**Driverless lifting-mast truck for film reels**

**Who needs it**
An integrator is fitting out one film plant. Reels leave the winders lying down and are stored standing in a high rack. Handling them with a fork truck marks the film and ties up a driver.

**What it must do**
- Carry reels 650 to 890 mm across and 930 mm long, with a 440 mm core bore, up to 1,000 kg, without marking the film.
- Take them from a winder's mandrel, which fills the core from one end. The axis is level and 1,000 mm above the floor. The floor beneath is free, and 400 mm of mandrel is bare behind the reel. The reel comes off endways.
- Turn the reel upright and set it down with its underside at up to 7,000 mm and its centre 500 mm behind the rack's front.
- Rise from the lowest to the highest position within 45 s; travel at 0.8 m/s.

**The rack**
- Bays are 1,400 mm wide and 1,200 mm high.
- Each reel stands on a central bearer 400 mm wide, with 100 mm free below the reel on both sides of it.

**The site**
- Doors are 2,200 mm wide and 4,100 mm high.
- Length at most 2,000 mm with a reel aboard.
- Unladen mass at most 4,200 kg.
- Floors slope by up to 4 %. The truck must not tip at full load, height and reach.
- Dry, swept indoor hall.
- 48 V charging points. It works an 8 h shift between charges, at a mean draw of 2 kW.
- EN ISO 3691-4 for driverless trucks.

**Volume, cost and maker**
- 12 a year.
- Works cost at most €160,000 each.
- The maker has plate, sheet, machining, welding, paint and assembly shops. Suppliers offer castings, forgings, mouldings, printed parts, hydraulics and electronics.

## Design

**What the reel asks of the truck**

The worst case is 1,000 kg (9.81 kN) reached out at the top. Coming off the mandrel needs sideways travel. The door rules out a tall fixed mast, and the length limit rules out a reel carried permanently ahead.

**1. Grip the outside, not the core**

A mandrel of our own loses: the winder's fills the core, and ours would have to leave the standing reel upward. That takes 2 × 930 = 1,860 mm in a 1,200 mm bay.

Two sliding jaws therefore grip the circumference. Shallow vees centre every diameter, and 10 mm of rubber protects the film. Each jaw moves 260 mm, so the mouth opens to about 1,020 mm and closes on 590 mm.

- A 63/32 cylinder pulls on 2,313 mm². The upper jaw grips at 80 bar, 18.5 kN.
- The lower jaw must hold 18.5 + 9.8 = 28.3 kN. At 140 bar it has 32.4 kN, which leaves 4 kN for the jaws' own weight. It is set to the reel's radius and locked before the upper jaw grips. The controller never closes it further on a gripped reel: with 32.4 kN against 18.5 it would push a standing reel off centre.
- Guide carriages stand 605 mm apart. The couple is 28.3 × 592 / 605 = 27.7 kN, and with a lying reel off centre the nearer rail takes up to 80 % of it: 22 kN on a carriage rated 32.75 kN.

Two end bars carry the reel once it stands. They pass on either side of the bearer.

**2. Turn it with a drive that locks itself**

The lying reel's centre is 154 mm off the turning axis: 9.81 × 0.154 = 1.5 kNm. The rotator gives 3 kNm. I choose a bought worm slewing drive, 80:1, with an oil motor, because it holds the reel without power.

**3. Three mast stages**

With the same 750 mm overlap, a two-stage mast that just clears the door would set the reel's underside at about 6,000 mm. Three stages of 3,310 mm rails reach 7,746 mm. The carriage has its own free lift, so low work leaves the mast closed.

The rails are S355, welded from a web and two flanges, and their tracks are ground to a 78.7 mm gap for standard 77.7 mm rollers. Behind the lower outer rails, plates close a box up to 1,860 mm, which stiffens the mast without adding length.

**4. Two stout lift rods**

I estimate the middle stage at 285 kg, and what the chains lift at 940 kg plus the reel. The chains double the stroke, so the cylinders carry 9.81 × (285 + 2 × 1,940) = 40.9 kN, or 20.4 kN each.

- At full lift, 2,790 mm of rod stands free. A solid 50 mm rod buckles at π² × 210,000 × 306,800 / 2,790² = 81.7 kN, a factor of 4.0. A 45 mm rod gives 2.6; I want 3.5.
- Pressure is 20,400 / 1,963 = 10.4 MPa, or about 104 bar.
- At 0.1 m/s both need 23.6 l/min; the pump gives 24. The reel then rises at 0.2 m/s.

**5. Reach out only at the rack**

A fixed forward mast would make the truck 2,771 mm long. Instead the mast rides 1,030 mm on a carriage between two legs, and the reel travels above them.

Roller shoes bear on hardened C45 rails. Cam followers beneath the rails, 238 mm behind the front shoes, stop the carriage tipping: the reel alone lifts that pair with 9.81 × 877 / 238 = 36 kN. The 750 W motor drives a pinion on one rack. Its 3.5 kN at 0.15 m/s takes 525 W; I estimate rolling and slope at under 2 kN.

**6. Jacks before more ballast**

Two jacks at the noses move the tipping line 247 mm ahead of the front wheels. To match that with ballast, even at the very tail, takes 4,500 × 247 / 1,282 = 867 kg, and 3,500 + 867 kg breaks the mass limit. If the jacks bear everything, each has 22 kN, which is 139 bar on a 45 mm bore. The mast may reach out only while both report load.

Belly plates close the ballast bays to boxes, because the jacks stand far outboard of the rails and twist the legs.

**7. Two steered drives on a diagonal**

Fixed driven wheels can't travel sideways. Four steered drives can, but the cost aim rules out two more motor sets. Two castors fill the other diagonal. One is sprung by about 5 mm each way, so both drives keep an uneven floor.

- Up a 4 % slope, traction needs about 4,500 × (0.2 + 0.4) = 2.7 kN steadily, and 5.0 kN while the truck gathers speed at 0.5 m/s². Two wheels of 125 mm radius give 3.7 kN at their rated 230 Nm, and twice that for short times.
- Steering a wheel on the spot under an estimated 19 kN needs about 0.5 × 19,000 × 0.025 = 240 Nm. The drive gives 330 Nm. The bought slewing ring carries the wheel load.

**8. Energy and lines**

Two 48 V, 230 Ah packs hold 22.1 kWh; the shift takes 16. Packs of 180 Ah would hold 17.3 kWh, and fall short once they had lost more than 7 % of it. The packs stand low in two shallow cabinets, which leave the mast a niche.

The niche and the cable ways limit each pack's case to 350 × 200 × 700 mm. Sixteen cells of 54 × 174 × 207 mm fit it in three tiers of six places, 324 × 174 mm in plan. The recessed pull takes 50 mm between the lowest tier and the middle one, so the stack is 3 × 207 + 50 = 671 mm high. As drawn, the pull begins 700 / 3 − 25 = 208 mm above the pack's foot, which leaves only 1 mm for the case's bottom and the recess's sheet. The pack must be ordered with its pull 10 mm higher; the case has 29 mm to spare. The two free places take the protection board and the fuse. At 4.1 kg a cell, 26 of the pack's 92 kg are left for the case and the rest.

An energy chain follows the reach. Hoses then run over plastic sheaves on the mast, at no less than their least bend radii of 45 and 50 mm. Harnesses follow the legs' outer sides.

**How it is made, at twelve a year**

- Chassis, carriages, frame and jaws: laser- or flame-cut and sawn S355, welded. Patterns and dies would not pay back. Guide seats and bearing bores are machined after welding, so distortion doesn't matter there.
- Cabinets and covers: S235 sheet, folded where the shape needs it; doors are flat.
- Hoods and cable ducts: powder-printed PA12, free of moulds.
- Pins, stubs and sheaves: turned. Pinions: hobbed C45. Feed pipes: bent tube.
- Bought: wheel drives, castors, slewing drives, cylinders, rollers, chains, batteries, power unit, scanners and controls.

**Assembly and service**

1. Weld the chassis with its ballast inside; paint it.
2. Fit jacks, steering, wheels and castors from below.
3. Fit rails, energy chain, rack and reach carriage.
4. Add cabinets, batteries and controls.
5. Nest the mast stages, crane the mast in, then add lift cylinders, head beam and chains.
6. Fit rotator, clamp frame and jaws; lay lines; close the covers.

Batteries slide out to the rear on acetal runners. Each steering motor comes out downward on its shelf.

**Check against the brief**

- Reel sizes: met, 590 to 890 mm for 650 to 890. Unmarked film: to be tested.
- Mandrel: met. The axis goes down to 857 mm, below the mandrel's 1,000, and the truck stands 339 mm beyond the reel's held end, where 400 mm are bare.
- Sideways travel: met, steering ±95°.
- Rack height: met, 7,746 mm for 7,000. Depth: met, 557 mm ahead of the truck's front for 500.
- Bay: met. Open jaws span 1,230 of 1,400 mm, the end bars leave 462 mm between them for the 400 mm bearer and hang 41 mm below the reel, where 100 mm are free, and nothing in the bay stands above the reel.
- Rise: met, 7,200 / 200 = 36 s plus ramps, within 45 s. Travel: met, 0.98 m/s for 0.8.
- Size: met, 1,916 of 2,200 wide, 1,769 of 2,000 long, 3,683 of 4,100 mm high closed.
- Mass: not shown. 3,500 of 4,200 kg is only my estimate; the pieces must be summed as drawn, and again with the heavier mast and tail.
- 4 % slope: missed when the reach stops hard, otherwise to be tested; I estimate about 5 % before it tips. Stopping the reach at only 0.01 × 9.81 = 0.1 m/s² uses up the difference, so besides its jacks the truck needs ballast in the tail, worked out for an emergency stop at full reach with the heavier mast.
- Shift: met, by 6.1 kWh with new batteries. With a fifth of their capacity lost they still hold 2 × 48 × 230 × 0.8 = 17.7 kWh, 1.7 more than the shift takes. 48 V charging: met.
- Dry hall: met; the greased bare tracks depend on it.
- EN ISO 3691-4: to be tested. Two 275° scanners on a diagonal watch all round.
- 12 a year: met, with no moulds or dies. €160,000: not costed; suppliers' prices and shop hours must be summed before release. Two drives instead of four, welded plate and printed hoods serve it.
- 1,000 kg at full height: missed on margin. I estimate a factor of 1.6 against sideways buckling of the steel mast, where 3 is usual. It needs a load test before release. Before that, the stages must become 3 / 1.6 = 1.9 times as stiff sideways, by heavier rails, since chains and hoses leave no room for more ties on the middle stage; the rails have to be worked out, and their weight aloft costs stability.

Also open with the slender mast, all estimates to be tested:

- It bends about 90 mm forward, which the reach drive must take back during handover.
- A lying reel leans it about 100 mm sideways, so reels go up standing.
- The rollers press hard on the unhardened tracks, at about 775 MPa. S355 of the flanges' 23 mm starts to yield under a roller at about 1.67 × 345 = 576 MPa, so the heavier rails need harder tracks.

**Mast too slender, tail too light**

The model that follows still has the old mast and tail, and both hold up its release. The two changes together may add 4,200 − 3,500 = 700 kg, if my estimate of the mass holds.

design.py (build123d, millimetres) builds the pieces and their assembly, and ends with product, the parts list, where each made piece names the folder of its shop programs. Its other words: bodies: what moves as one, the first standing still; joins: how the copies of a body hold; joints: a tree, each at 0 in the pose drawn; stops: copies that meet at the end of a range; loops: pins that close a linkage; couples: gears, screws, belts and cables; rolls: how it runs on the floor; springs: their two ends; cables: drawn only; order: each copy with the way it comes from, and how far; show: about six seconds of the product at work; along: threaded on before the wire is fixed; carries: the load of its use; yearly: how many are made in a year; spec: the ratings, loads, sizes and flows of such a product; drives: what moves each axis; tools: tool points with their payload. Part 1 of 7:

FILE: design.py
"""Lifting-mast AGV with a rotating reel clamp. x to the vehicle's left, y to its rear, z up; y = 0 on the cabinets' fronts."""

import math
from functools import cache

from build123d import *


# Screws: ISO metric coarse threads, ISO 273 clearance holes; heads as (diameter, height, key), the sunk ones as (diameter, key).
# Class 8.8, and 10.9 in slewing rings, guide rails and blocks, chain lugs, anchor blocks and steering shelves; all but those of covers and doors go in with medium thread locker.
PITCH = {3: 0.5, 4: 0.7, 5: 0.8, 6: 1, 8: 1.25, 10: 1.5, 12: 1.75, 16: 2, 20: 2.5}
CLEAR = {3: 3.4, 4: 4.5, 5: 5.5, 6: 6.6, 8: 9, 10: 11, 12: 13.5, 16: 17.5, 20: 22}
CAP_HEAD = {3: (5.5, 3, 2.5), 4: (7, 4, 3), 5: (8.5, 5, 4), 6: (10, 6, 5), 8: (13, 8, 6), 10: (16, 10, 8), 12: (18, 12, 10), 16: (24, 16, 14)}
BUTTON_HEAD = {6: (10.5, 3.3, 4), 8: (14, 4.4, 5), 10: (17.5, 5.5, 6)}
SUNK_HEAD = {6: (13.44, 4), 8: (17.92, 5), 10: (22.4, 6), 12: (26.88, 8)}
HEXAGON = {10: (16, 6.4, 8.4), 12: (18, 7.5, 10.8), 16: (24, 10, 14.8), 20: (30, 12.5, 18), 30: (46, 18.7, 25.6)}  # across flats, bolt head, nut
WASHER = {8: (8.4, 21, 4), 12: (13, 30, 6), 16: (17, 30, 4), 30: (36, 60, 12)}  # DIN 7349 twice, EN 14399-6, and a spacer ring
NYLON_RING, CLINCH = {10: 3, 20: 6}, (11, 4, 8.7, 0.9)  # ISO 7040 lock nuts; M6 clinch nut
PRESS, SIDE_PLAY, CLIP_PLAY, LEAD_IN = 0.04, 0.3, 0.2, 0.5  # interference of press fits; play beside sheaves and eyes, and at circlips; chamfer of seats
PIN_D, PIN_PLAY, PIN_HEAD, PIN_END, PIN_PULLER = 25, 0.03, 4, 4, (8, 14)  # all pins: diameter, play, head, end beyond the circlip, and a puller's thread
DOWEL_D, DOWEL_L = 10, 30  # ISO 2338, in reamed holes
CENTRE_DEPTH = 3  # of the 60 degree centre holes
CIRCLIP_GROOVE, CIRCLIP_T, CIRCLIP_BACK, CIRCLIP_LUG, CIRCLIP_GAP, CIRCLIP_HOLE = 23.9, 1.2, 3, (4, 4.4), 4.2, 2  # DIN 471 25 x 1.2
SHEET, SHEET_R = 3, 3  # covers and cabinets, and their inside bend radius
EDGE_BREAK = 0.3  # on the cut edges that a hand meets

# Chassis
WALL, RIB = 20, 15
CLEARANCE, WALL_TOP, LEDGE_Z = 50, 260, 240
LEG_TOP = WALL_TOP + RIB
LEG_IN, LEG_OUT, NOSE, TAIL = 260, 860, -1275, 282
BEVEL_W, BEVEL_ANGLE = 64, 30  # the nose's inner corner
BEVEL_Y = NOSE + BEVEL_W * math.tan(math.radians(BEVEL_ANGLE))
NOSE_END, NOSE_CUT = 727, (61, 34)
NOSE_SCREWS = [(396, 247), (603, 247), (688, 74)]
SKID, SKID_X, SKID_TAPER = (140, 38), 560, 25  # under the tail, 12 above the floor
CORNER, CORNER_T, CORNER_IN = 67, 12, 43  # 45 degree outer corners; the hood's centre lies CORNER_IN from the side
SIDE_FRONT, SIDE_REAR = -1186, TAIL - CORNER
CORNER_MID = (CORNER_IN - CORNER / 2) * math.sqrt(2)
CORNER_SCREW_Z, CORNER_CABLE_Z = 170, 208
TOP_NARROW, TOP_STEP = 748, -400
SERVICE_WINDOWS = [(-1000, 145, 200, 100), (70, 122, 190, 70)]  # y, z, length, height
BULKHEAD_Y, HARNESS, HARNESS_D = (-735, -290), (790, 190), 64
CROSSING = (52, 92)  # cable notch at the rear of the inner walls
FLOOR_T, FLOOR_FRONT = 25, -600
FLOOR_TOP = CLEARANCE + FLOOR_T
DECK_T, DECK_IN, DECK_FRONT, DECK_BEVEL = 25, 376, -130, 20
DECK_TOP = LEG_TOP + DECK_T
PLINTH_T, PLINTH_INSET = 8, 12
CHASE, CHASE_SIZE = (784, 120), (88, 184)  # cable way under each cabinet
DUCT_WALL, DUCT_FLANGE, CORNER_HOLE = 2, 6, 24  # its lining, and the cable holes in the corners
CHASE_FIRST, CHASE_GRID, TAIL_JOIN, RETURN_X = (753, 39), (20, 18), (680, 480), -20  # how the cables lie in it, join the tail and turn on the floor plate
CLAMP_W, CLAMP_H = 20, 30  # of all hose clamps
CARRIER_W, CARRIER_R, CARRIER_BAND, CARRIER_BAR, CARRIER_Y = 146, 63, 6, (3, 14), 130  # the reach's energy chain, as high as a clamp; its bend's centre
CARRIER_Z = FLOOR_TOP + CLAMP_H / 2 + CARRIER_R
LOOP_CLAMP_Y, CARRIER_GUIDE, CARRIER_PLAY, CARRIER_BEAM = (-415, 95), (8, 560, 25), 2, 40  # its fixed and moving end, its trough, the beam under the moving end
BALLAST, BALLAST_AT, BALLAST_COUNT, BALLAST_PITCH = (450, 410, 60), (520, -505), 3, (170, 300)
BELLY_T, BELLY_Z, BELLY_SNIPE, BELLY_HOLE = 8, CLEARANCE + 6, 12, 36  # closes each ballast bay to a box, so that the leg can't twist
CHARGE_PLATE, CHARGE_Z, CHARGE_PITCH = (220, 90, 25), 170, 190

# Leg covers
COVER_IN, COVER_FRONT, COVER_EDGE, COVER_SLOPE = 374, -1245, 752, 26
COVER_SCREWS = [(390, -1210), (390, -950), (390, -690), (390, -425), (430, -418), (635, -1205), (640, -810), (715, -425)]
LID_OUT = 780
LID_SCREWS = [(390, -384), (425, -384), (715, -384), (765, -384), (550, -300), (390, -200), (500, -160), (760, -170)]
SKIRT_Z, SKIRT_REAR, SKIRT_FLANGE, SKIRT_FLANGE_Z = (35, 239), -402, 92, (47, 82, 184)
SKIRT_R, SKIRT_SET = 2.5, 0.4  # the bend round the corner, and how far it lies past the side wall
CORNER_SKIN = SHEET + SKIRT_SET / math.sqrt(2)
SKIRT_SCREWS = [(-418, 185), (-418, 86)]
HATCH_FRONT, HATCH_Z, HATCH_CUT = -80, (62, 184), 32
HATCH_SCREWS = [(-22, 170), (-62, 144), (-62, 96)]

# Stabiliser jacks and nose bars
POST, POST_R, POST_AT, POST_Z = 62, 24, (760, -1247), 84
POST_LUG, POST_CAP_T = 70, 10
POST_SCREW_X, POST_SCREW_Z = 688, (122, 181, 240)
CORNER_LUG, CORNER_LUG_Z, CORNER_LUG_SCREW_Z = (28, 18), (94, 156), (109, 141)  # ties the nose to the side wall: its thickness, and its end beyond the screws
FOOT_D, FOOT_H, FOOT_STUD, FOOT_LIFT = 80, 35, 24, 22
JACK_BORE, JACK_ROD, JACK_STROKE, JACK_PISTON, JACK_PORT_Z = 45, 28, 30, (194, 224), 232
JACK_SWITCH_Z, PRESSURE_SWITCH, STROKE_SWITCH = (195, 160), (24, 28), (12, 26)  # each across and long, outside the body
JACK_VALVE, JACK_COIL = 25, (30, 40)  # the lock valve in the port: its block's side, and its coil across and long
BAR_Z, BAR_H, BAR_T, BAR_PAD, BAR_OUT, BAR_CHAMFER, BAR_R = 212, 46, 28, 18, 70, 6, (7, 12)
BAR_X = (322, 378, 490, 738)  # pad's end, start and end of the slant, tip
BAR_BOLT_X, BAR_STAY_X, BAR_STAY_W = 344, 590, 30

# Corner hoods: u and v run along the two sides, s along the diagonal and t across it
HOOD_FACE, HOOD_DIAGONAL, HOOD_WALL, HOOD_GAP = 141, 148, 5, 53
HOOD_BOTTOM, HOOD_BROW, HOOD_RIM, HOOD_TOP, HOOD_SLOPE = 158, 190, 222, 245, 20
HOOD_WING, HOOD_WING_Z = ((-46, 141), (-135, 53)), (236, 190)
HOOD_TOOTH = (-14, 44, 58)  # the lamp's housing: its lower edge from, to, and where it meets the brow
LENS, LENS_T = [(-26, 212), (-8, 176), (34, 176), (48, 212)], 3
LENS_PLAY, LENS_LEDGE = 0.3, 2.5  # all round the lens, and the ledge that it is bedded on in clear MS polymer
LAMP_D, LAMP_T, LAMP_AT = 24, 8, (15, 195)
SHELF_Z, SHELF_T, SHELF_NECK, SHELF_S, SHELF_W = 186, 6, 56, (16, 76), 150
HOOD_BOSSES, HOOD_BOSS_D, INSERT_D, INSERT_L = [(s, t) for s in (40, 68) for t in (63, -63)], 18, 6, 8
STOP_SCREW_L, STOP_PILOT, STOP_BOSS = 13, 2.3, (8, 13)
STOP_S, STOP_PLATE, STOP_SCREW_PITCH, STOP_HOLE, STOP_WINDOW, STOP_DISC = 116, (60, 76, 2), (44, 62), 22.3, 44, 58
STOP_COLLAR, STOP_HEAD, STOP_RISE, STOP_TRAVEL, STOP_SHANK, STOP_NUT, STOP_CONTACT, STOP_DEEP = (29.5, 11), (30, 19), 39, 5, (22, 13), (29, 6), (10, 38), 47
SCANNER_S, SCANNER_W, SCANNER_BACK, SCANNER_BODY, SCANNER_H, SCANNER_OPTIC = 85, 100, 22, 25, 80, (68, 82)
SCANNER_SCREWS = [(s, t) for s in (34, 66) for t in (-38, 38)]
STRIP, STRIP_S, STRIP_PITCH = (16, 56, 20), 50, 46  # the terminal strip on each shelf
GUARD_T, GUARD_Z, GUARD_REACH, GUARD_W = 6, 98, 150, (56, 100)

# Wheels
WHEEL_X, WHEEL_Y, WHEEL_D, WHEEL_W, RIM_D = 557, (-1000, -10), 250, 100, 210
MODULE, PINION_TEETH, RING_TEETH, BACKLASH = 3, 24, 116, 0.2
PINION_W, PINION_HUB, SHAFT_D, KEY, KEY_H, KEY_R = 25, (44, 14), 25, (8, 7, 36), 3.3, 0.5  # DIN 6885 key 8 x 7 x 36
STEER_CENTRES = MODULE * (PINION_TEETH + RING_TEETH) / 2
STEER_RING, STEER_RING_H, STEER_RING_DROP, STEER_PCD = (210, 262), 39, 5, (236, 294)
FORK_TOP = WALL_TOP - STEER_RING_H - STEER_RING_DROP
FORK_D, FORK_SLOT, CHEEK_W, CHEEK_X, FORK_RIB = 324, (WHEEL_W + 12, 216), 204, WHEEL_W / 2 + 6, (60, 80, 12)
HUB_D, HUB_CORE, HUB_FLANGE, HUB_PCD, HUB_SEAT = 140, 120, 180, 160, (8, 28)
GEARBOX_FLANGE, GEARBOX_T, GEARBOX_PCD, GEARBOX_ANGLES = 176, 14, 156, (-15, 15, 45, 135, 165, 195)
MOTOR = [(130, 120), (110, 34), (70, 22)]  # diameter and length of motor, brake and encoder
ROTOR_D, ROTOR_SHAFT, ROTOR_SPAN = 70, 28, (70, 160)
STEER_SHELF, STEER_SHELF_GAP, STEER_FACE, STEER_PILOT, STEER_SCREW_PCD = (130, 12), 3, 80, 50, 70
LEDGE, LEDGE_X = (25, 40), LEG_IN + WALL - WHEEL_X + STEER_CENTRES  # carries the shelf, whose clearance holes set the backlash
LEDGE_SCREWS = [(LEDGE_X + LEDGE[0] / 2, y) for y in (-54, -18, 18, 54)]
STEER_BOX_H, STEER_MOTOR, STEER_PINION_Z = 100, (66, 170), 224
CASTOR_PLATE, CASTOR_PITCH, CASTOR_RACE, CASTOR_D, CASTOR_W, CASTOR_TRAIL, CASTOR_AXLE = (200, 160, 12), (160, 120), 150, 200, 80, 55, 25
CASTOR_PIVOT, CASTOR_SWING, CASTOR_STOP, CASTOR_PINS = -45, 3, (86, 35), (20, 16, 25)  # sprung castor: its arms' pivot and swing, the stop's radius and angle; pivot, stop pin and its hole
CASTOR_SPRING, CASTOR_SPRING_AT, CASTOR_CROWN = (6, 45, 98, 122), (66, 105), -52  # wire, outside, fitted and free length
STEER_RANGE, STEER_LOOP_R, STEER_LOOP_Z, MOTOR_SOCKET = 95, 228, (75, 197), (44, 40, 30)  # the wheel motor's cable rolls between these heights

# Reach
RAIL_IN, RAIL_OUT, RAIL_TIP, RAIL_TIP_W, RAIL_TAPER, RAIL_END, RAIL_T, PACKER_T = 230, 372, -1360, 55, 67, 275, 21, 12
RAIL_TRACK, PACKER_NOSE = 50, 295  # the hardened width
RAIL_TOP = LEG_TOP + PACKER_T + RAIL_T
RAIL_BOLTS = [(310, y) for y in (*range(-1250, 150, 150), 160, 215)]
REACH = 1030
SHOE, SHOE_PITCH, SHOE_WIPER = (28, 70, 19), (0, 44), 4
SHOE_X, SHOE_Y, SHOE_SEAT, SHOE_ACCESS = 256, (-20, 186), (40, 1), 14  # the seats' width and depth, and the yokes' holes over the screws
SHOES = [(SHOE_X, y) for y in SHOE_Y]
BED_Z = RAIL_TOP + SHOE[2] - SHOE_SEAT[1]
BED_HALF, BED_REAR, BED_WINDOW = 315, 228, (68, 110, 156, 120)
BED_NOTCH = (36, 32)  # in its front edge, under each of the carriage's chain anchors
REACH_SIDE, REACH_EAR, REACH_WEB_Z, REACH_WEB_SCREWS = 202, (250, 214, 284), 240, [(160, 262), (-160, 262)]  # the ear round the follower's stud: y, and z from and to
REACH_BOTTOM, REACH_FRONT, REACH_NOSE_TOP, REACH_MOTOR_TOP, REACH_TIE_L = 125, -380, 220, 262, 175
# Cam followers: ring's diameter and width, side discs, thread and its length, stud's length, eccentric collar's diameter and length
FOLLOWER_SIZES, SIDE_ROLLER_SIZES = (80, 35, 47, 30, 32, 63, 35, 29), (35, 18, 24, 16, 17, 32.5, 20, 12)  # NUKRE 80 and NUKRE 35
FOLLOWER_D, FOLLOWER_SEAT, SIDE_ROLLER_SEAT = FOLLOWER_SIZES[0], FOLLOWER_SIZES[6], SIDE_ROLLER_SIZES[6]
FOLLOWER_Y = (10, 218)  # they hold the carriage under its rails: the front pair against tipping back, the rear pair against the load
FOLLOWER_GAP, FOLLOWER_PLAY = 0.8, 0.1  # the ring from the seat, and from its track as the eccentric is set
FOLLOWER_Z = LEG_TOP + PACKER_T - FOLLOWER_D / 2 - FOLLOWER_PLAY
SIDE_ROLLER_X = LEG_IN - SIDE_ROLLER_SIZES[0] / 2 - FOLLOWER_PLAY
SIDE_ROLLER_Y, SIDE_ROLLER_Z, ROLLER_LUG = (-200, 140), 208, (36, 50)
REACH_AXIS, REACH_FLANGE, REACH_FLANGE_T, REACH_PITCH, REACH_PILOT = (-130, 194), 124, 12, 100, 84
REACH_GEARBOX, REACH_MOTOR = (90, 100), (86, 230)  # across and long
RACK_W, RACK_H, RACK_Y, RACK_SCREWS = 30, 50, (-1205, -80), [-1170 + 175 * k for k in range(7)]
RACK_HOLE, RACK_SEAT, RACK_SCREW_DROP = 12, (25, 12), 25  # holes and seats are 4 oversize, to set the backlash
RACK_GAPS = [REACH_AXIS[0] + k * math.pi * MODULE for k in range(-112, 5)]
RACK_PITCH_Z = REACH_AXIS[1] - MODULE * PINION_TEETH / 2
REACH_STOP, REACH_STOP_PITCH = (70, 30), 36
REACH_STOP_AT = (FOLLOWER_Y[0] - FOLLOWER_D / 2 - REACH - REACH_STOP[0] / 2, 250)
BUFFER_D, BUFFER_Z = 40, 190

# Cabinets
CAB_IN, CAB_DEPTH, CAB_EAVES, CAB_TOP, CAB_RETURN, ROOF_BEVELS = 337, 240, 1858, 1890, 34, (30, 165)
CAB_Z, CAB_FLOOR_T = DECK_TOP + PLINTH_T, 8
CAB_MID, CAB_W = (CAB_IN + LEG_OUT) / 2, LEG_OUT - CAB_IN
CAB_SCREWS = [(x, z) for x in (401, 756) for z in (476, 918, 1360)]
CAB_FLOOR_SCREWS = [(x, y) for x in (450, 700) for y in (45, 195)]
DOOR_T, DOOR_SCREWS = 2, [(CAB_MID + side * (CAB_W / 2 - 20), 400 + 200 * k) for side in (1, -1) for k in range(8)]
VENT, VENT_PITCH, VENT_Z = (80, 7), (100, 16), (1040, 1620)
DOOR_HOOK, HANDLE, HANDLES = (12, 12), (120, 12, 36), [(CAB_MID + side * 190, 900) for side in (1, -1)]  # the keyholes' eye and drop; the handles' pitch, bar and height
PANEL_Z, PANEL_SCREW_Z, ISOLATOR_HANDLE = 1694, 1725, (64, 100, 30)  # the fixed panel over the left door; the handle's collar, its back plate and its shaft
PANEL_SCREWS = [(x, PANEL_SCREW_Z) for x, z in DOOR_SCREWS if z > PANEL_Z]  # the top pair of the door screws holds it too
DEVICES, DEVICE_Z, DEVICE_DEEP = {"Key switch": 440, "Mode selector": 510, "Reset button": 580, "Pendant socket": 650, "Sounder": 720}, 1775, 45
LIGHT, LIGHT_AT, LIGHT_BODY = (40, 546), (188, 1547), (54, 560, 16)
NICHE_FLANGE, NICHE_SCREWS = 40, [(216, z) for z in (620, 1180, 1700)]
GUSSET_T, STRAP_T, STRAP_R, STRAP_END_R = 8, 6, 8, 14
GUSSET_W, GUSSET_TOP, GUSSET_KNEE, GUSSET_TOE, GUSSET_END, GUSSET_FOOT = 68, 662, 598, -298, -396, 190
GUSSET_SCREW_X, GUSSET_SCREW_Z, GUSSET_SCREW_Y = 805, (638, 345), (-55, -368)
STAY_W, STAY_TOP, STAY_KNEE, STAY_TOE, STAY_END, STAY_SCREW = 42, 476, 415, -105, -185, (453, -162)
GUSSET_X, STAY_X = LEG_OUT - GUSSET_T - GUSSET_W / 2, CAB_IN + STAY_W / 2
BACKPLATE, BACKPLATE_T, BOSS_D, BOSS_L = (378, 790, 440, 1835), 8, 22, 10
GEAR_Y = SHEET + BOSS_L + BACKPLATE_T
BATTERY, BATTERY_X, BATTERY_TAB, BATTERY_PITCH, POLE_PITCH = (350, 200, 700), 558, 36, 280, 120
KEEP_BAR, KEEP_BAR_PITCH, KEEP_BAR_Y = (240, 14, 18), 200, 229  # holds the battery's foot
RUNNER, RUNNER_PITCH, BATTERY_EYE = (36, 200, 10), (300, 100), (40, 10)  # the battery slides out on two runners, and hangs by two eyes
BATTERY_Z = CAB_Z + CAB_FLOOR_T + RUNNER[2]
GEAR_FOOT, GEAR_EAR, GEAR_PLUG = 4, 20, 4  # the feet and terminal strips of the controllers
CONTROLS = {  # width, height, depth, and the middles on the left backplate
    "Servo drive": ((64, 150, 150), [(424 + 80 * k, 1520) for k in range(5)]),
    "Navigation computer": ((190, 120, 70), [(490, 1740)]),
    "Safety controller": ((150, 100, 110), [(695, 1740)]),
    "Valve relay": ((24, 100, 110), [(603, 1740)]),
    "Mast terminals": ((36, 80, 40), [(764, 1330)]),
    "Converter": ((110, 110, 60), [(450, 1310)]),
    "Converter fuse": ((30, 60, 35), [(576, 1290)]),
    "Main fuse": ((44, 90, 45), [(440, 1150)]),
    "Isolator": ((76, 90, 120), [(560, 1150)]),
    "Contactor": ((66, 90, 90), [(655, 1150), (735, 1150)]),
}
HYDRAULICS = {  # the same on the right backplate
    "Pump controller": ((180, 130, 80), [(695, 1735)]),
    "Valve manifold": ((130, 170, 110), [(690, 1535)]),
}
BOARD_PLUGS, BOARD_PLUG_H = [(42, -22), *[(42 - 28 * k, 22) for k in range(4)], (-42, -22), (-14, -22)], 14  # supply, then six outputs
BOARD, BOARD_AT, BOARD_PITCH, STANDOFF = (130, 80, 1.6), (665, 1310), (118, 68), 10
PUMP_AT, PUMP_FOOT, PUMP_PITCH, PUMP_TANK, PUMP_BLOCK, PUMP_MOTOR = (505, 1480), (210, 110, 12), (160, 70), (380, 340, 195), (130, 90), (160, 270)
PUMP_AXIS, FILLER, FILLER_X, TANK_X = 100, (36, 30), 110, 62

# Mast
MAST_Z, MAST_L, STAGE_GAP, STAGE_LIFT = BED_Z + WALL, 3310, 4, 2560
STAGE_Z = MAST_Z + STAGE_GAP
MAST_TOP = STAGE_Z + MAST_L
MAST_FRONT, MAST_DEPTH, WEB = -55, 124, 12
MAST_Y, MAST_REAR = MAST_FRONT + MAST_DEPTH / 2, MAST_FRONT + MAST_DEPTH
OUTER_X, MIDDLE_X, INNER_X = 305, 251, 201  # the webs' outer faces
OUTER_WEB, RAIL_WEB, TRACK, NOTCH = 14, 10, 19, 115  # each flange stands TRACK out of its web
FLANGE, TRACK_GAP = 23, 78.7  # as on the rolled Standard 2 mast profile, for rollers of 77.7; the gap is ground to +-0.1
TRACK_STOCK = FLANGE - (MAST_DEPTH - TRACK_GAP) / 2
OUTER_TIP, MIDDLE_TIP, INNER_TIP = OUTER_X - OUTER_WEB - TRACK, MIDDLE_X - RAIL_WEB - TRACK, INNER_X - RAIL_WEB - TRACK
ROLLER_D, ROLLER_W, ROLLER_BORE, ROLLER_RACE, ROLLER_PLAY, ROLLER_END = 77.7, 23, 40, 52, 1.2, 58  # mast roller 40 x 77.7 x 23, and its gap to the web
STUB_D, STUB_SPIGOT, STUB_HOLE, STUB_BEVEL = 50, 40, 40.2, 7  # the spigot's bevel is the groove for its weld
THRUST_PAD, THRUST_SHANK, THRUST_SHIM, THRUST_PLAY = (36, 4), (20, 10), (28, 0.5), 0.2  # in each stub's end: head, shank, DIN 988 shim 20 x 28, and the play to the web
STUB_BACK, STUB_SEAT, STUB_PILOT = THRUST_PAD[1] + THRUST_SHIM[1] + THRUST_PLAY - ROLLER_PLAY, 11, (16, 13)  # the stub's end behind the roller's face, the pad's seat and its pilot hole
LONG_STUB = OUTER_X - OUTER_WEB - MIDDLE_X - ROLLER_PLAY
YOKE_Z, YOKE_BACK, YOKE_IN = 590, 196, 248
BOX_TOP, BOX_T, BOX_WINDOW = 1860, 6, (380, 640, 1340)  # in the niche the outer stage is a welded box: its back's thickness, and the window for the feed pipes
BOX_Z, BOX_X, BOX_REAR, BOX_YOKE_Z = YOKE_Z + WALL, OUTER_X - WEB, BED_REAR - BOX_T, (1390, BOX_TOP - WALL)
BOX_SLOT, BOX_HOSES = (20, 160), (183, 84, 38)  # the box yokes' slot for the wire arm, and their window for the hoses
STIFFENER_IN, STIFFENER_T, STIFFENER_RELIEF, STIFFENER_Z = 248, 20, 3, (1340, 3400)  # widens each outer rail's rear flange from within the box upward, and clears the middle rail
STIFFENER_REAR = MAST_REAR + STIFFENER_T
KEEPER_Z, KEEPER_STRIP, KEEPER_PLAY, KEEPER_SCREWS = (520, 3400), (14, 14), 0.5, [(260, 110), (281, 101)]  # hooks the outer rails' tops to the middle stage
KEEPER_T, KEEPER_FINGER, KEEPER_HOOK, KEEPER_PAD = 25, 12, 8, (6, 14)
MAST_SCREWS = [(side * x, y) for side in (1, -1) for x, y in ((272, 130), (272, 186), (170, 212))]
MAST_DOWELS = [(side * 140, 212) for side in (1, -1)]
LIFT_AT, LIFT_TOP, LIFT_SPIGOT, PISTON_L, GLAND_L = (212, 132), 3400, 25, 50, 60
LIFT_D, LIFT_BORE, LIFT_ROD = 65, 55, 50  # the rod is stout against buckling at full lift, and sets the tube's size
LIFT_OIL_WAY, LIFT_OIL_WAYS = 4, 4  # grooves along the rod's guide collar: width and number
LIFT_PORT_Z, PORT_D, FEED_AT, FEED_TOP, TEE, TEE_Z = 55, 13, (169.5, 164.5), 1080, (56, 30, 70), 950  # G 1/4 ports, the pipes to them, and their tee
BRACKET_Z, BRACKET_WEB = (3265, 3340), 45
LIFT_LUG, LIFT_LUG_Z = (44, 28), 3390  # on each barrel's head, for the chain's fixed end: width, thickness and top
TIE_H, HEAD_TIE_H, BEAM_T, BEAM_HALF, BEAM_REAR = 80, 65, 25, 262, 160
TIE_T, TIE_HALF, TIE_RELIEF, TIE_HAUNCH = 16, 236, 4, (180, 140)  # the inner stage passes in the relief; where the haunches begin, and their height
TIE_Y = MAST_REAR + TIE_RELIEF
BEAM_Z = MAST_TOP - 5 - BEAM_T
BEAM_SCREWS = (-220, -180, -110, 110, 180, 220)
CYLINDER_SHELF_T = 25
INNER_TIE_Z, INNER_TIE_H = (STAGE_Z + CYLINDER_SHELF_T, 590, 3555), 80
ANCHOR_BEAM, ANCHOR_BEAM_T, ANCHOR_BEAM_Z, ANCHOR_BEAM_NOTCH = [(150, 44), (82, 40), (60, -2)], 40, 1000, (56, 37)  # its front edge, and its notch for the hoses
CHAIN_X, CHAIN_T, SHEAVE_TREAD, SHEAVE_AT = 144, 15, 80, (136.5, 3510)  # leaf chain LH1034; ISO 4347 asks for a tread of five pitches
CHAIN_PCD = SHEAVE_TREAD + CHAIN_T
SHEAVE_D, SHEAVE_W, SHEAVE_GROOVE, BUSH_D = 108, 30, 22, 28  # bored 28 H7 for an ISO 3547 bush
SHEAVE_CHEEK_T, SHEAVE_CHEEK_Y, SHEAVE_CHEEK_Z = 10, (92, 178), 3442
SHEAVE_WINDOW_W, SHEAVE_WINDOWS = 56, [(BEAM_Z - 42, 44), (SHEAVE_CHEEK_Z + 22, 20)]  # above and below the pin: middle and height
HOSE_D, WIDE_HOSE_D, MAST_CABLE_D, HOSE_PITCH = 12, 15, 10, 16  # SAE 100R18 hose, 210 bar: DN6 bends to R45 and DN8 to R50
MAST_LINES = (MAST_CABLE_D, HOSE_D, HOSE_D, WIDE_HOSE_D)  # from the right; the last one ends at the free-lift cylinders
LOOP_LINES = (6, HOSE_D, HOSE_D, *MAST_LINES, 14)
HEAD_PULLEY, FREE_PULLEY = (122, 100, 70), (108, 90, 58)  # the hose sheaves' rim, root and width
HOSE_SHEAVE_W, FRONT_CLAMP_X = HEAD_PULLEY[2], -5
SHEAVE_SPAN = SHEAVE_W + 2 * SIDE_PLAY + 2 * SHEAVE_CHEEK_T
HOSE_X = CHAIN_X - SHEAVE_SPAN / 2 - SIDE_PLAY - HOSE_SHEAVE_W / 2
ANCHOR_HEAD, ANCHOR_STUD, ANCHOR_BLOCK, ANCHOR_BLOCK_PITCH = (24, 22, 36), 85, (56, 40, 44), (36, 22)
ANCHOR_BLOCK_Z, ANCHOR_TAIL, CHAIN_PIN = 637, 25, 6
ANCHOR_TIE_T, ANCHOR_SEAT = 20, (44.2, 4)  # the blocks are let into the tie, and bear up against their seat's ledge
ANCHOR_BLOCK_Y = MAST_REAR - ANCHOR_SEAT[1]
FREE_AT, FREE_D, FREE_ROD, FREE_TOP, FREE_BARREL, FREE_SHEAVE_Z, FREE_CHAIN_X = (108, MAST_Y), 58, 45, 2010, 1360, 1775, 45
FREE_FOOT, FREE_BOSS, PIPE_X, PIPE_D, PIPE_WALL, PIPE_TOP, PIPE_R = (54, 50), (50, 61), 66, 12, 1.5, 564, 36
FREE_AXLE = 2 * FREE_AT[0] - FREE_D - 2  # bottoms in both barrels
CROSS_TIE, CROSS_TIE_DROP, CROSS_TIE_X, FREE_LUG_T = (152, 30, 10), 300, 63, 16  # with the axle it makes a crosshead of the two barrels
SHELF_NOTCH, FREE_PORT = (72, -12), (-32, 28)
CARRIAGE_RANGE = (-420, 1660)
WIRE_SENSOR, WIRE_AT = (70, 70, 80), (-70, 140)
WIRE_ARM, WIRE_ARM_T, WIRE_ARM_Z, WIRE_EYE = (12, 20), 8, (380, 470), 9  # the wire hooks into this arm of the middle tie: its two legs' widths
SENSOR, SENSOR_AT, SENSOR_PITCH = (40, 40, 26), (-152, MAST_REAR + WALL + 24), 26  # reads the closed mast across 4 mm

# Carriage and rotator; heights from the rotator's axis
AXIS_Z, CARRIAGE_Y = 1277, -62
CARRIAGE_BOTTOM = -465
CARRIAGE_OUTLINE = [(192, 290), (192, 125), (222, 65), (222, -65), (192, -125), (192, -290), (130, -352), (130, CARRIAGE_BOTTOM)]
CARRIAGE_X, CARRIAGE_SIDE_H, CARRIAGE_ROLLERS, CARRIAGE_REAR = 161, 680, 290, 40
SHORT_STUB = INNER_X - RAIL_WEB - ROLLER_PLAY - CARRIAGE_X
CHAIN_LUG, CHAIN_LUG_PITCH = (44, 60), 22  # under the plate's lower edge
CARRIAGE_STOP_Z = [AXIS_Z + end + way * (CARRIAGE_ROLLERS + (ROLLER_D + CAP_HEAD[12][0]) / 2) for end, way in zip(CARRIAGE_RANGE, (-1, 1))]
BORE_D, HOSE_SLOT = 204, (100, -396, 36, 80)
SLEW_Y = CARRIAGE_Y - WALL
SLEW_D, SLEW_BORE, SLEW_RING, SLEW_PCD, SLEW_COUNT, SLEW_H, SLEW_INNER_H = 430, 210, (292, 400), (250, 350), 12, 101, 70
WORM_AT, WORM_D, WORM_CASE, WORM_SPAN, WORM_RATIO = (-245, 52), 88, 100, (-200, 170), 80
WORM_WHEEL = (410, 48)  # across its teeth, and their width
OIL_MOTOR, OIL_FLANGE_T, OIL_PITCH, OIL_SHAFT = (90, 150), 16, 106, 25  # SAE A two-bolt flange
VALVE_BLOCK, VALVE_Z, VALVE_PITCH, VALVE_BOSS = (130, 80, 70), -402, 104, (54, 34, 50)  # the boss reaches back through the plate, with ports on top
RANGER, RANGER_AT, RANGER_PITCH, RANGER_HOLE = (22, 60, 28), (73, -300), 40, 13  # measures the free lift, down to a tab of the cylinder shelf
SPACER_T, DOWEL_ANGLE = 50, 15  # the dowels stand midway between two screws
DOWEL_SLOT, DOWEL_DEPTH = (12, 10.1), DOWEL_L / 2 + 3  # the slot takes up the scatter of the slewing ring's dowel pitch

# Clamp; heights from the rotator's axis
FRAME_Y, FRAME_T, FRAME_HALF, FRAME_H, FRAME_NOTCH, FRAME_BORE = SLEW_Y - SLEW_H - SPACER_T, 30, 260, 535, (85, 250), 196
FRAME_FRONT = FRAME_Y - FRAME_T
GUIDE_X, GUIDE_L, GUIDE_PITCH, GUIDE_COUNT = (-228, 124), 1066, 60, 18  # the upper jaw's; the lower jaw is the same, turned half round
GUIDE_W, GUIDE_H, GUIDE_WAIST, GUIDE_SINK = 23, 22, 16.6, 9  # size 25 profile rail
BLOCK, BLOCK_TOP, BLOCK_PITCH, BLOCK_THREAD, BLOCK_Z = (48, 104.6), 40, (35, 50), 8, (305, -300)  # its long carriage
RAIL_SEAT, BLOCK_SEAT, SEAT_DEPTH = 25, 110, 2  # milled after welding and left bare; each rail lies against its seat's outer shoulder
SLIDE, SLIDE_Z, SLIDE_SINK = (50, 70), (-355, 460), (11, 5)
GUIDE_Y = FRAME_FRONT + SEAT_DEPTH
SLIDE_Y = GUIDE_Y - BLOCK_TOP + SEAT_DEPTH
ROOT_Y, ROOT_Z = SLIDE_Y - SLIDE[1], 345
REEL_D, REEL_BORE, REEL_L, REEL_Y = 890, 440, 930, -897
SKIN_T, SKIN_R, SKIN_ANGLE, JAW_RIB = 10, 16, 16, 20
JAW_HALF, JAW_ROOT_X = SLIDE[0] / 2 + JAW_RIB - GUIDE_X[0], GUIDE_X[1] + SLIDE[0] / 2 + JAW_RIB
JAW_BACK, JAW_TIP, JAW_STEP, JAW_HEEL, JAW_KNEE = 510, -1136, -680, (-416, 36), -535
HAUNCH, RIB_TAIL, RIB_LAND = [(-445, 250), (-392, 120), (-363, -15)], -230, 7  # the rib runs on down its slide bar's side, with a land for the weld
VEE, LINING, PAD_T, PAD_R, LIP = 14.5, (530, 205, 10), 8, 12, (-1150, 462)
PAD_SCREWS = (-110, 150)  # along the vee from its apex
JAW_RANGE = (-105, 155)  # the mouth opens to 1,020, and the vees close on a reel of 590
RAM_X, RAM_Y, RAM_PIN_Z, RAM_CLOSED = -46, FRAME_FRONT - 42, 425, 490
RAM_D, RAM_BORE, RAM_ROD, RAM_EYE, RAM_EYE_W, RAM_NECK, LUG_T, LUG_R = 73, 63, 32, 50, 30, 29, 12, 28
RAM_BASE, RAM_PISTON, RAM_PORTS, RAM_PORT_D = RAM_NECK + 50, 40, (83, 375), 16.7
RAM_VALVE, RAM_SOCKET = (56, 36, 8), (48, 14)  # the block with check and relief valves; the transducer's socket and its size
LUG_PITCH = RAM_EYE_W + 2 * SIDE_PLAY + LUG_T
RAM_REAR_Z = RAM_PIN_Z - RAM_CLOSED - JAW_RANGE[1]
ROOT_PLATE_Y, ROOT_PLATE_TOP, ROOT_PLATE_T = ROOT_Y - 11, 454, 25
LUG_HEEL, LUG_TOE, LUG_BLEND = (40, 44), 5, 25  # the jaw's lugs widen to their seam: the heel's length and rise, the toe that the bead returns round, its blend
END_BAR_X, END_BAR, END_BAR_Z, END_BAR_TIP, END_BAR_TAPER = 312, (90, 40), 276, -1195, (60, 12)
END_BAR_CHAMFER = 3
END_BAR_SCREWS = [(x, z) for x in (-176, 176) for z in (-22, 22)]
EYE_MOUNT, EYE_Y, EYE_PITCH, EYE_BODY, EYE_OPTIC = (105, 116, 12), -248, (84, 90), 80, (80, 92, 68)
EYE_CAP, EYE_BACK = (106, 12), 12

SIDES = (1, -1)  # left, right
UP, DOWN, LEFT, RIGHT, REAR, FRONT = (0, 0, 1), (0, 0, -1), (1, 0, 0), (-1, 0, 0), (0, 1, 0), (0, -1, 0)
ON, UNDER = (Align.CENTER, Align.CENTER, Align.MIN), (Align.CENTER, Align.CENTER, Align.MAX)
CUT = Mode.SUBTRACT


# Features that many pieces share

def sin(angle):
    return math.sin(math.radians(angle))


def cos(angle):
    return math.cos(math.radians(angle))


def tan(angle):
    return math.tan(math.radians(angle))


def circle_of(pcd, count, start=0):
    return [(pcd / 2 * cos(start + 360 * k / count), pcd / 2 * sin(start + 360 * k / count)) for k in range(count)]


def grid_of(pitch, middle=(0, 0)):
    """The corners of a rectangle, or the ends of a line."""
    return sorted({(middle[0] + i * pitch[0] / 2, middle[1] + j * pitch[1] / 2) for i in SIDES for j in SIDES})


def both_sides(half):
    """A closed outline from its half at +x."""
    return [*half, *[(-x, y) for x, y in reversed(half)]]


def outline(points, mode=Mode.ADD):
    Polygon(*points, align=None, mode=mode)


def span(x0, x1, y0, y1, radius=0, mode=Mode.ADD):
    """A rectangle between its edges."""
    with Locations(((x0 + x1) / 2, (y0 + y1) / 2)):
        if radius:
            RectangleRounded(abs(x1 - x0), abs(y1 - y0), radius, mode=mode)
        else:
            Rectangle(abs(x1 - x0), abs(y1 - y0), mode=mode)


def window(x, y, width, height, radius=10):
    with Locations((x, y)):
        RectangleRounded(width, height, radius, mode=CUT)


def holes(diameter, spots):
    with Locations(*spots):
        Circle(diameter / 2, mode=CUT)


def at(x, y, z, axis=UP):
    """A place whose z points along the axis."""
    return Plane((x, y, z), z_dir=axis).location


def disc(diameter, z0, z1, mode=Mode.ADD):
    with Locations((0, 0, (z0 + z1) / 2)):
        Cylinder(diameter / 2, abs(z1 - z0), mode=mode)


def bores(diameter, depth, places):
    with Locations(*places):
        Cylinder(diameter / 2, depth, align=UNDER, mode=CUT)


def countersinks(size, depth, places):
    """Clearance holes with the seat of an ISO 10642 head."""
    with Locations(*places):
        CounterSinkHole(CLEAR[size] / 2, SUNK_HEAD[size][0] / 2, depth, counter_sink_angle=90)


def seats(diameter, depth, places):
    """Reamed holes with a lead-in."""
    with Locations(*places):
        CounterSinkHole(diameter / 2, diameter / 2 + LEAD_IN, depth, counter_sink_angle=90)


def blind_threads(size, depth, places, point=118):
    """Tapped holes, drilled three pitches deeper and ending in the drill's point."""
    core, drilled = (size - PITCH[size]) / 2, depth + 3 * PITCH[size]
    with Locations(*places):
        Cylinder(size / 2, depth, align=UNDER, mode=CUT)
        Cylinder(core, drilled, align=UNDER, mode=CUT)
        with Locations((0, 0, -drilled)):
            Cone(0, core, core / tan(point / 2), align=UNDER, mode=CUT)


def centre_hole(place):
    with Locations(place):
        Cone(0, CENTRE_DEPTH * tan(30), CENTRE_DEPTH, align=UNDER, mode=CUT)


def folded(points, thickness, radius):
    """The section of a folded sheet: one face runs through the points, the metal lies to its left."""
    points = [Vector(p) for p in points]
    ways = [(b - a).normalized() for a, b in zip(points, points[1:])]
    lefts = [Vector(-w.Y, w.X) for w in (ways[0], *ways, ways[-1])]
    others = [p + (a + b) * (thickness / (1 + a.dot(b))) for p, a, b in zip(points, lefts, lefts[1:])]
    with BuildSketch() as section:
        outline([(p.X, p.Y) for p in points + others[::-1]])
        for before, after, one, other in zip(ways, ways[1:], points[1:], others[1:]):
            inside, outside = (other, one) if before.cross(after).Z > 0 else (one, other)
            fillet(section.vertices().sort_by_distance(inside)[0], radius)
            fillet(section.vertices().sort_by_distance(outside)[0], radius + thickness)
    return section.sketch


def gear_outline(teeth):
    """Involute teeth of 20 degrees, the first one on +x."""
    pitch = MODULE * teeth / 2
    base, root, tip = pitch * cos(20), pitch - 1.25 * MODULE, pitch + MODULE

    def half_angle(r):
        involute = lambda a: math.tan(a) - a
        return math.degrees((math.pi * MODULE / 2 - BACKLASH) / (2 * pitch) + involute(math.radians(20)) - involute(math.acos(min(base / r, 1))))

    def spot(r, tooth, flank):
        angle = 360 * tooth / teeth + flank * half_angle(r)
        return r * cos(angle), r * sin(angle)

    start, edges = max(base, root), []
    for k in range(teeth):
        for flank in SIDES:
            edges.append(Edge.make_three_point_arc(*[spot(r, k, flank) for r in (start, pitch, tip)]))
            if start > root:
                edges.append(Edge.make_line(spot(root, k, flank), spot(start, k, flank)))
        edges += [Edge.make_line(spot(tip, k, -1), spot(tip, k, 1)), Edge.make_line(spot(root, k, 1), spot(root, k + 1, -1))]
    return Face(Wire(edges))


def lane(k):
    """Where a hose or cable runs in the energy chain, from -3 to 4; lanes 0 to 3 go on over the mast's head."""
    return HOSE_X + HOSE_PITCH * (k - 1.5)


def clamp_screws(lines, middle=(0, 0)):
    return grid_of((HOSE_PITCH * len(lines) + 8, 0), middle)


CARRIER_X, FRONT_LINES = lane(0.5), MAST_LINES[2::-1]  # three lines go on to the carriage, and change sides under the anchor tie


def handed(part, side):
    """The left piece as it is, or its mirror image for the right."""
    if side > 0:
        return part
    with BuildPart() as other:
        add(mirror(part, about=Plane.YZ, mode=Mode.PRIVATE))
    return other.part

# Chassis

WHEELS = [(WHEEL_X, y) for y in WHEEL_Y]
BALLAST_SCREWS = grid_of(BALLAST_PITCH, BALLAST_AT)


def make_inner_wall(rack=False):
    with BuildPart() as wall:
        with BuildSketch():
            span(BEVEL_Y, TAIL - WALL, CLEARANCE, WALL_TOP)
            window(TAIL - WALL, FLOOR_TOP + CROSSING[1] / 2, 2 * CROSSING[0], CROSSING[1], 4)
            if rack:
                holes(8, [(y, RACK_PITCH_Z - RACK_SCREW_DROP) for y in RACK_SCREWS])
                holes(8, grid_of((REACH_STOP_PITCH, 0), REACH_STOP_AT))
        extrude(amount=WALL)
    return wall.part


def make_side_wall():
    with BuildPart() as wall:
        with BuildSketch():
            span(SIDE_FRONT, SIDE_REAR, CLEARANCE, LEDGE_Z)
            span(TOP_STEP, SIDE_REAR, CLEARANCE, WALL_TOP)
            for opening in SERVICE_WINDOWS:
                window(*opening, radius=20)
            holes(8, SKIRT_SCREWS + HATCH_SCREWS)
        extrude(amount=WALL)
    return wall.part


def make_nose_plate(side):
    with BuildPart() as plate:
        with BuildSketch():
            inner = LEG_IN + BEVEL_W
            outline([(inner, CLEARANCE), (NOSE_END - NOSE_CUT[0], CLEARANCE), (NOSE_END, CLEARANCE + NOSE_CUT[1]), (NOSE_END, WALL_TOP), (inner, WALL_TOP)])
            holes(12, [(BAR_BOLT_X, BAR_Z)])
            holes(CLEAR[10], [(BAR_STAY_X, BAR_Z)])
            holes(6, NOSE_SCREWS)
        extrude(amount=WALL)
        countersinks(12, WALL, [(POST_SCREW_X, z, WALL) for z in POST_SCREW_Z])
    return handed(plate.part, side)


def make_nose_bevel():
    length = BEVEL_W / cos(BEVEL_ANGLE)
    with BuildPart() as bevel:
        with BuildSketch():
            outline([(0, 0), (length, 0), (length - RIB * tan(BEVEL_ANGLE), RIB), (RIB / tan(BEVEL_ANGLE), RIB)])
        extrude(amount=(WALL_TOP - CLEARANCE) / 2, both=True)
    return bevel.part


def make_corner_plate(bottom, top, jack=False):
    half = CORNER / math.sqrt(2)
    with BuildPart() as plate:
        with BuildSketch(Plane.XY.offset(bottom)):
            outline([(0, -half), (0, half), (-CORNER_T, half - CORNER_T), (-CORNER_T, CORNER_T - half)])
        extrude(amount=top - bottom)
        bores(6, CORNER_T, [at(0, k * 2 * CORNER_MID, CORNER_SCREW_Z, LEFT) for k in (-1, 0, 1)])
        bores(CORNER_HOLE, CORNER_T, [at(0, 0, CORNER_CABLE_Z, LEFT)])
        if jack:
            countersinks(12, CORNER_T, [at(0, 0, z, LEFT) for z in CORNER_LUG_SCREW_Z])
    return plate.part


def make_tail_plate():
    with BuildPart() as plate:
        with BuildSketch():
            span(CORNER - LEG_OUT, LEG_OUT - CORNER, CLEARANCE, WALL_TOP)
            holes(8, grid_of((2 * REACH_SIDE + WALL, 0), (0, BUFFER_Z)) + grid_of((CHARGE_PITCH, 0), (0, CHARGE_Z)))
            window(0, CHARGE_Z, 110, 50)
        extrude(amount=WALL)
    return plate.part


def make_tail_skid():
    """Meets the floor before the vehicle can tip backward."""
    with BuildPart() as skid:
        with BuildSketch() as shape:
            outline(both_sides([(SKID[0] / 2 - SKID_TAPER, CLEARANCE - SKID[1]), (SKID[0] / 2, CLEARANCE)]))
            fillet(shape.vertices().group_by(Axis.Y)[0], 15)
        extrude(amount=WALL)
    return skid.part


def make_bulkhead():
    with BuildPart() as plate:
        with BuildSketch():
            span(LEG_IN + WALL, LEG_OUT - WALL, CLEARANCE, LEDGE_Z)
            span(LEG_IN + WALL, TOP_NARROW, CLEARANCE, WALL_TOP)
            holes(HARNESS_D, [HARNESS])
        extrude(amount=RIB)
    return plate.part


def make_belly_plate():
    """Fillet-welded all round from below. Its corners clear the walls' beads and drain the bay; its holes pass the ballast's screws and washers."""
    with BuildPart() as plate:
        with BuildSketch() as shape:
            span(LEG_IN + WALL, LEG_OUT - WALL, BULKHEAD_Y[0] + RIB, BULKHEAD_Y[1])
            chamfer(shape.vertices(), BELLY_SNIPE)
            holes(BELLY_HOLE, BALLAST_SCREWS)
        extrude(amount=BELLY_T)
    return plate.part


def make_floor_plate():
    with BuildPart() as plate:
        with BuildSketch():
            span(-LEG_IN, LEG_IN, FLOOR_FRONT, TAIL - WALL)
        extrude(amount=FLOOR_T)
        blind_threads(5, 12, [(*p, FLOOR_T) for p in clamp_screws(LOOP_LINES, (CARRIER_X, LOOP_CLAMP_Y[0]))])
    return plate.part


def make_top_plate():
    behind_post = POST_AT[1] + POST / 2 + 3
    with BuildPart() as plate:
        with BuildSketch():
            outline([(LEG_IN, BEVEL_Y), (LEG_IN + BEVEL_W, NOSE), (NOSE_END, NOSE), (NOSE_END, behind_post), (TOP_NARROW, behind_post), (TOP_NARROW, TOP_STEP),
                     (LEG_OUT, TOP_STEP), (LEG_OUT, SIDE_REAR), (LEG_OUT - CORNER, TAIL), (LEG_IN, TAIL)])
            for x, y in WHEELS:  # either station takes a steered wheel or a castor
                holes(10, [(x + u, y + v) for u, v in circle_of(STEER_PCD[0], 8, 22.5)])
                holes(12, grid_of(CASTOR_PITCH, (x, y)))
            holes(16, RAIL_BOLTS)
            holes(12, BALLAST_SCREWS)
            holes(6, COVER_SCREWS + LID_SCREWS)
            holes(10, [(GUSSET_SCREW_X, GUSSET_SCREW_Y[1])])
            window(*CHASE, *CHASE_SIZE)
        extrude(amount=RIB)
    return plate.part


def make_steering_ledge():
    with BuildPart() as ledge:
        with BuildSketch():
            span(LEDGE_X, LEDGE_X + LEDGE[0], -STEER_SHELF[0] / 2, STEER_SHELF[0] / 2)
        extrude(amount=LEDGE[1])
        blind_threads(10, 22, [at(*p, 0, DOWN) for p in LEDGE_SCREWS])
    return ledge.part


def make_steering_shelf():
    """Comes off downward, with the gearmotor and its pinion."""
    with BuildPart() as shelf:
        with BuildSketch():
            span(LEDGE_X + 1, STEER_FACE / 2 + 4, -STEER_SHELF[0] / 2, STEER_SHELF[0] / 2)
            holes(STEER_PILOT + 0.4, [(0, 0)])
            holes(CLEAR[6], circle_of(STEER_SCREW_PCD, 4, 45))
            holes(CLEAR[10], LEDGE_SCREWS)
        extrude(amount=STEER_SHELF[1])
    return shelf.part


def make_deck(side):
    with BuildPart() as deck:
        with BuildSketch():
            outline([(DECK_IN, DECK_FRONT), (LEG_OUT, DECK_FRONT), (LEG_OUT, SIDE_REAR), (LEG_OUT + SIDE_REAR - CAB_DEPTH, CAB_DEPTH), (DECK_IN, CAB_DEPTH)])
            window(*CHASE, *CHASE_SIZE)
            holes(10, [*CAB_FLOOR_SCREWS, (GUSSET_SCREW_X, GUSSET_SCREW_Y[0])])
        extrude(amount=DECK_T)
        chamfer(deck.edges().filter_by(Axis.X).group_by(Axis.Y)[0].sort_by(Axis.Z)[-1], DECK_BEVEL)
    return handed(deck.part, side)


def make_plinth():
    with BuildPart() as plinth:
        with BuildSketch():
            span(DECK_IN + PLINTH_INSET, LEG_OUT - 2 * PLINTH_INSET, PLINTH_INSET, CAB_DEPTH - PLINTH_INSET, 10)
            window(*CHASE, *CHASE_SIZE)
            holes(CLEAR[10], CAB_FLOOR_SCREWS)
        extrude(amount=PLINTH_T)
    return plinth.part


def make_ballast_plate():
    with BuildPart() as plate:
        with BuildSketch():
            RectangleRounded(BALLAST[0], BALLAST[1], 25)
            holes(CLEAR[12], grid_of(BALLAST_PITCH))
        extrude(amount=BALLAST[2])
    return plate.part


def make_charge_plate():
    with BuildPart() as plate:
        Box(*CHARGE_PLATE, align=ON)
        fillet(plate.edges().filter_by(Axis.Z), 10)
        with Locations((0, 0, CHARGE_PLATE[2])), GridLocations(80, 0, 2, 1):
            Box(60, 60, 3, align=ON)
        bores(CLEAR[8], CHARGE_PLATE[2], [(*p, CHARGE_PLATE[2]) for p in grid_of((CHARGE_PITCH, 0))])
    return plate.part


def make_cable_bush(outside, bore, length):
    """Its flange seats at z = 0."""
    with BuildPart() as bush:
        disc(outside + 6, 0, 2)
        disc(outside, -length, 0)
        chamfer(bush.edges().group_by(Axis.Z)[0], 0.8)
        disc(bore, -length, 2, CUT)
    return bush.part


def make_cable_duct():
    """Lines the cable way from the cabinet's floor, at z = 0, down into the leg."""
    with BuildPart() as duct:
        with BuildSketch() as rim:
            RectangleRounded(CHASE_SIZE[0] - 1, CHASE_SIZE[1] - 1, 10)
        extrude(amount=WALL_TOP - CAB_Z - CAB_FLOOR_T)
        extrude(offset(rim.sketch, DUCT_FLANGE, mode=Mode.PRIVATE), amount=SHEET)
        extrude(offset(rim.sketch, -DUCT_WALL, mode=Mode.PRIVATE), amount=CAB_Z, both=True, mode=CUT)
        fillet(duct.faces().sort_by(Axis.Z)[-1].inner_wires()[0].edges(), DUCT_WALL)
    return duct.part


def make_hose_clamp(lines):
    """Both halves; the lines run along y."""
    screws = clamp_screws(lines)
    with BuildPart() as clamp:
        Box(2 * screws[1][0] + 10, CLAMP_W, CLAMP_H, align=ON)
        for k, diameter in enumerate(lines):
            bores(diameter + 0.2, CLAMP_W, [at(HOSE_PITCH * (k - (len(lines) - 1) / 2), CLAMP_W / 2, CLAMP_H / 2, REAR)])
        bores(CLEAR[5], CLAMP_H, [(*p, CLAMP_H) for p in screws])
    return clamp.part


def make_cable_carrier():
    """The energy chain's bend about x."""
    inner, outer = CARRIER_R - CLAMP_H / 2, CARRIER_R + CLAMP_H / 2
    with BuildPart() as carrier:
        with BuildSketch(Plane.YZ):
            Circle(outer)
            Circle(inner, mode=CUT)
            span(-outer, 0, -outer, outer, mode=CUT)
        extrude(amount=CARRIER_W / 2, both=True)
        Box(CARRIER_W - 2 * CARRIER_BAND, 3 * outer, 3 * outer, mode=CUT)
        with BuildSketch(Plane.YZ):  # the links' cross bars
            for radius in (inner + CARRIER_BAR[0], outer - CARRIER_BAR[0]):
                with PolarLocations(radius, 5, -72, 180):
                    Rectangle(*CARRIER_BAR)
        extrude(amount=CARRIER_W / 2, both=True)
    return carrier.part


def make_carrier_guide():
    with BuildPart() as guide:
        Box(*CARRIER_GUIDE, align=(Align.CENTER, Align.MIN, Align.MIN))
    return guide.part


# Leg covers

def make_leg_cover(side):
    top, ledge, outer = LEG_TOP, LEDGE_Z, LEG_OUT + SHEET
    with BuildPart() as cover:
        with BuildSketch(Plane.XZ.offset(-SKIRT_REAR)):
            add(folded([(COVER_IN, top), (COVER_EDGE, top), (COVER_EDGE + COVER_SLOPE, ledge), (outer, ledge)], SHEET, SHEET_R))
        extrude(amount=SKIRT_REAR - COVER_FRONT)
        with BuildSketch():  # room for the post and the hood
            post, clear = POST_AT[0] - POST / 2 - POST_LUG - 2, POST_AT[1] + POST / 2 + 4
            outline([(post, COVER_FRONT), (outer, COVER_FRONT), (outer, SIDE_FRONT), (outer - SIDE_FRONT + clear, clear), (post, clear)])
        extrude(amount=2 * top, mode=CUT)
        bores(CLEAR[6], SHEET, [(*p, top + SHEET) for p in COVER_SCREWS])
    return handed(cover.part, side)


def make_leg_lid():
    with BuildPart() as lid:
        with BuildSketch():
            span(COVER_IN, LID_OUT, TOP_STEP, DECK_FRONT - 12, 4)
            holes(CLEAR[6], LID_SCREWS)
        extrude(amount=SHEET)
    return lid.part


def flange_plane(y, way):
    """The outside of a corner plate, seen from its edge at the side wall; way is -1 at the nose and 1 at the tail."""
    return Plane((LEG_OUT, y, 0), x_dir=(-way, 1, 0), z_dir=(1, way, 0))
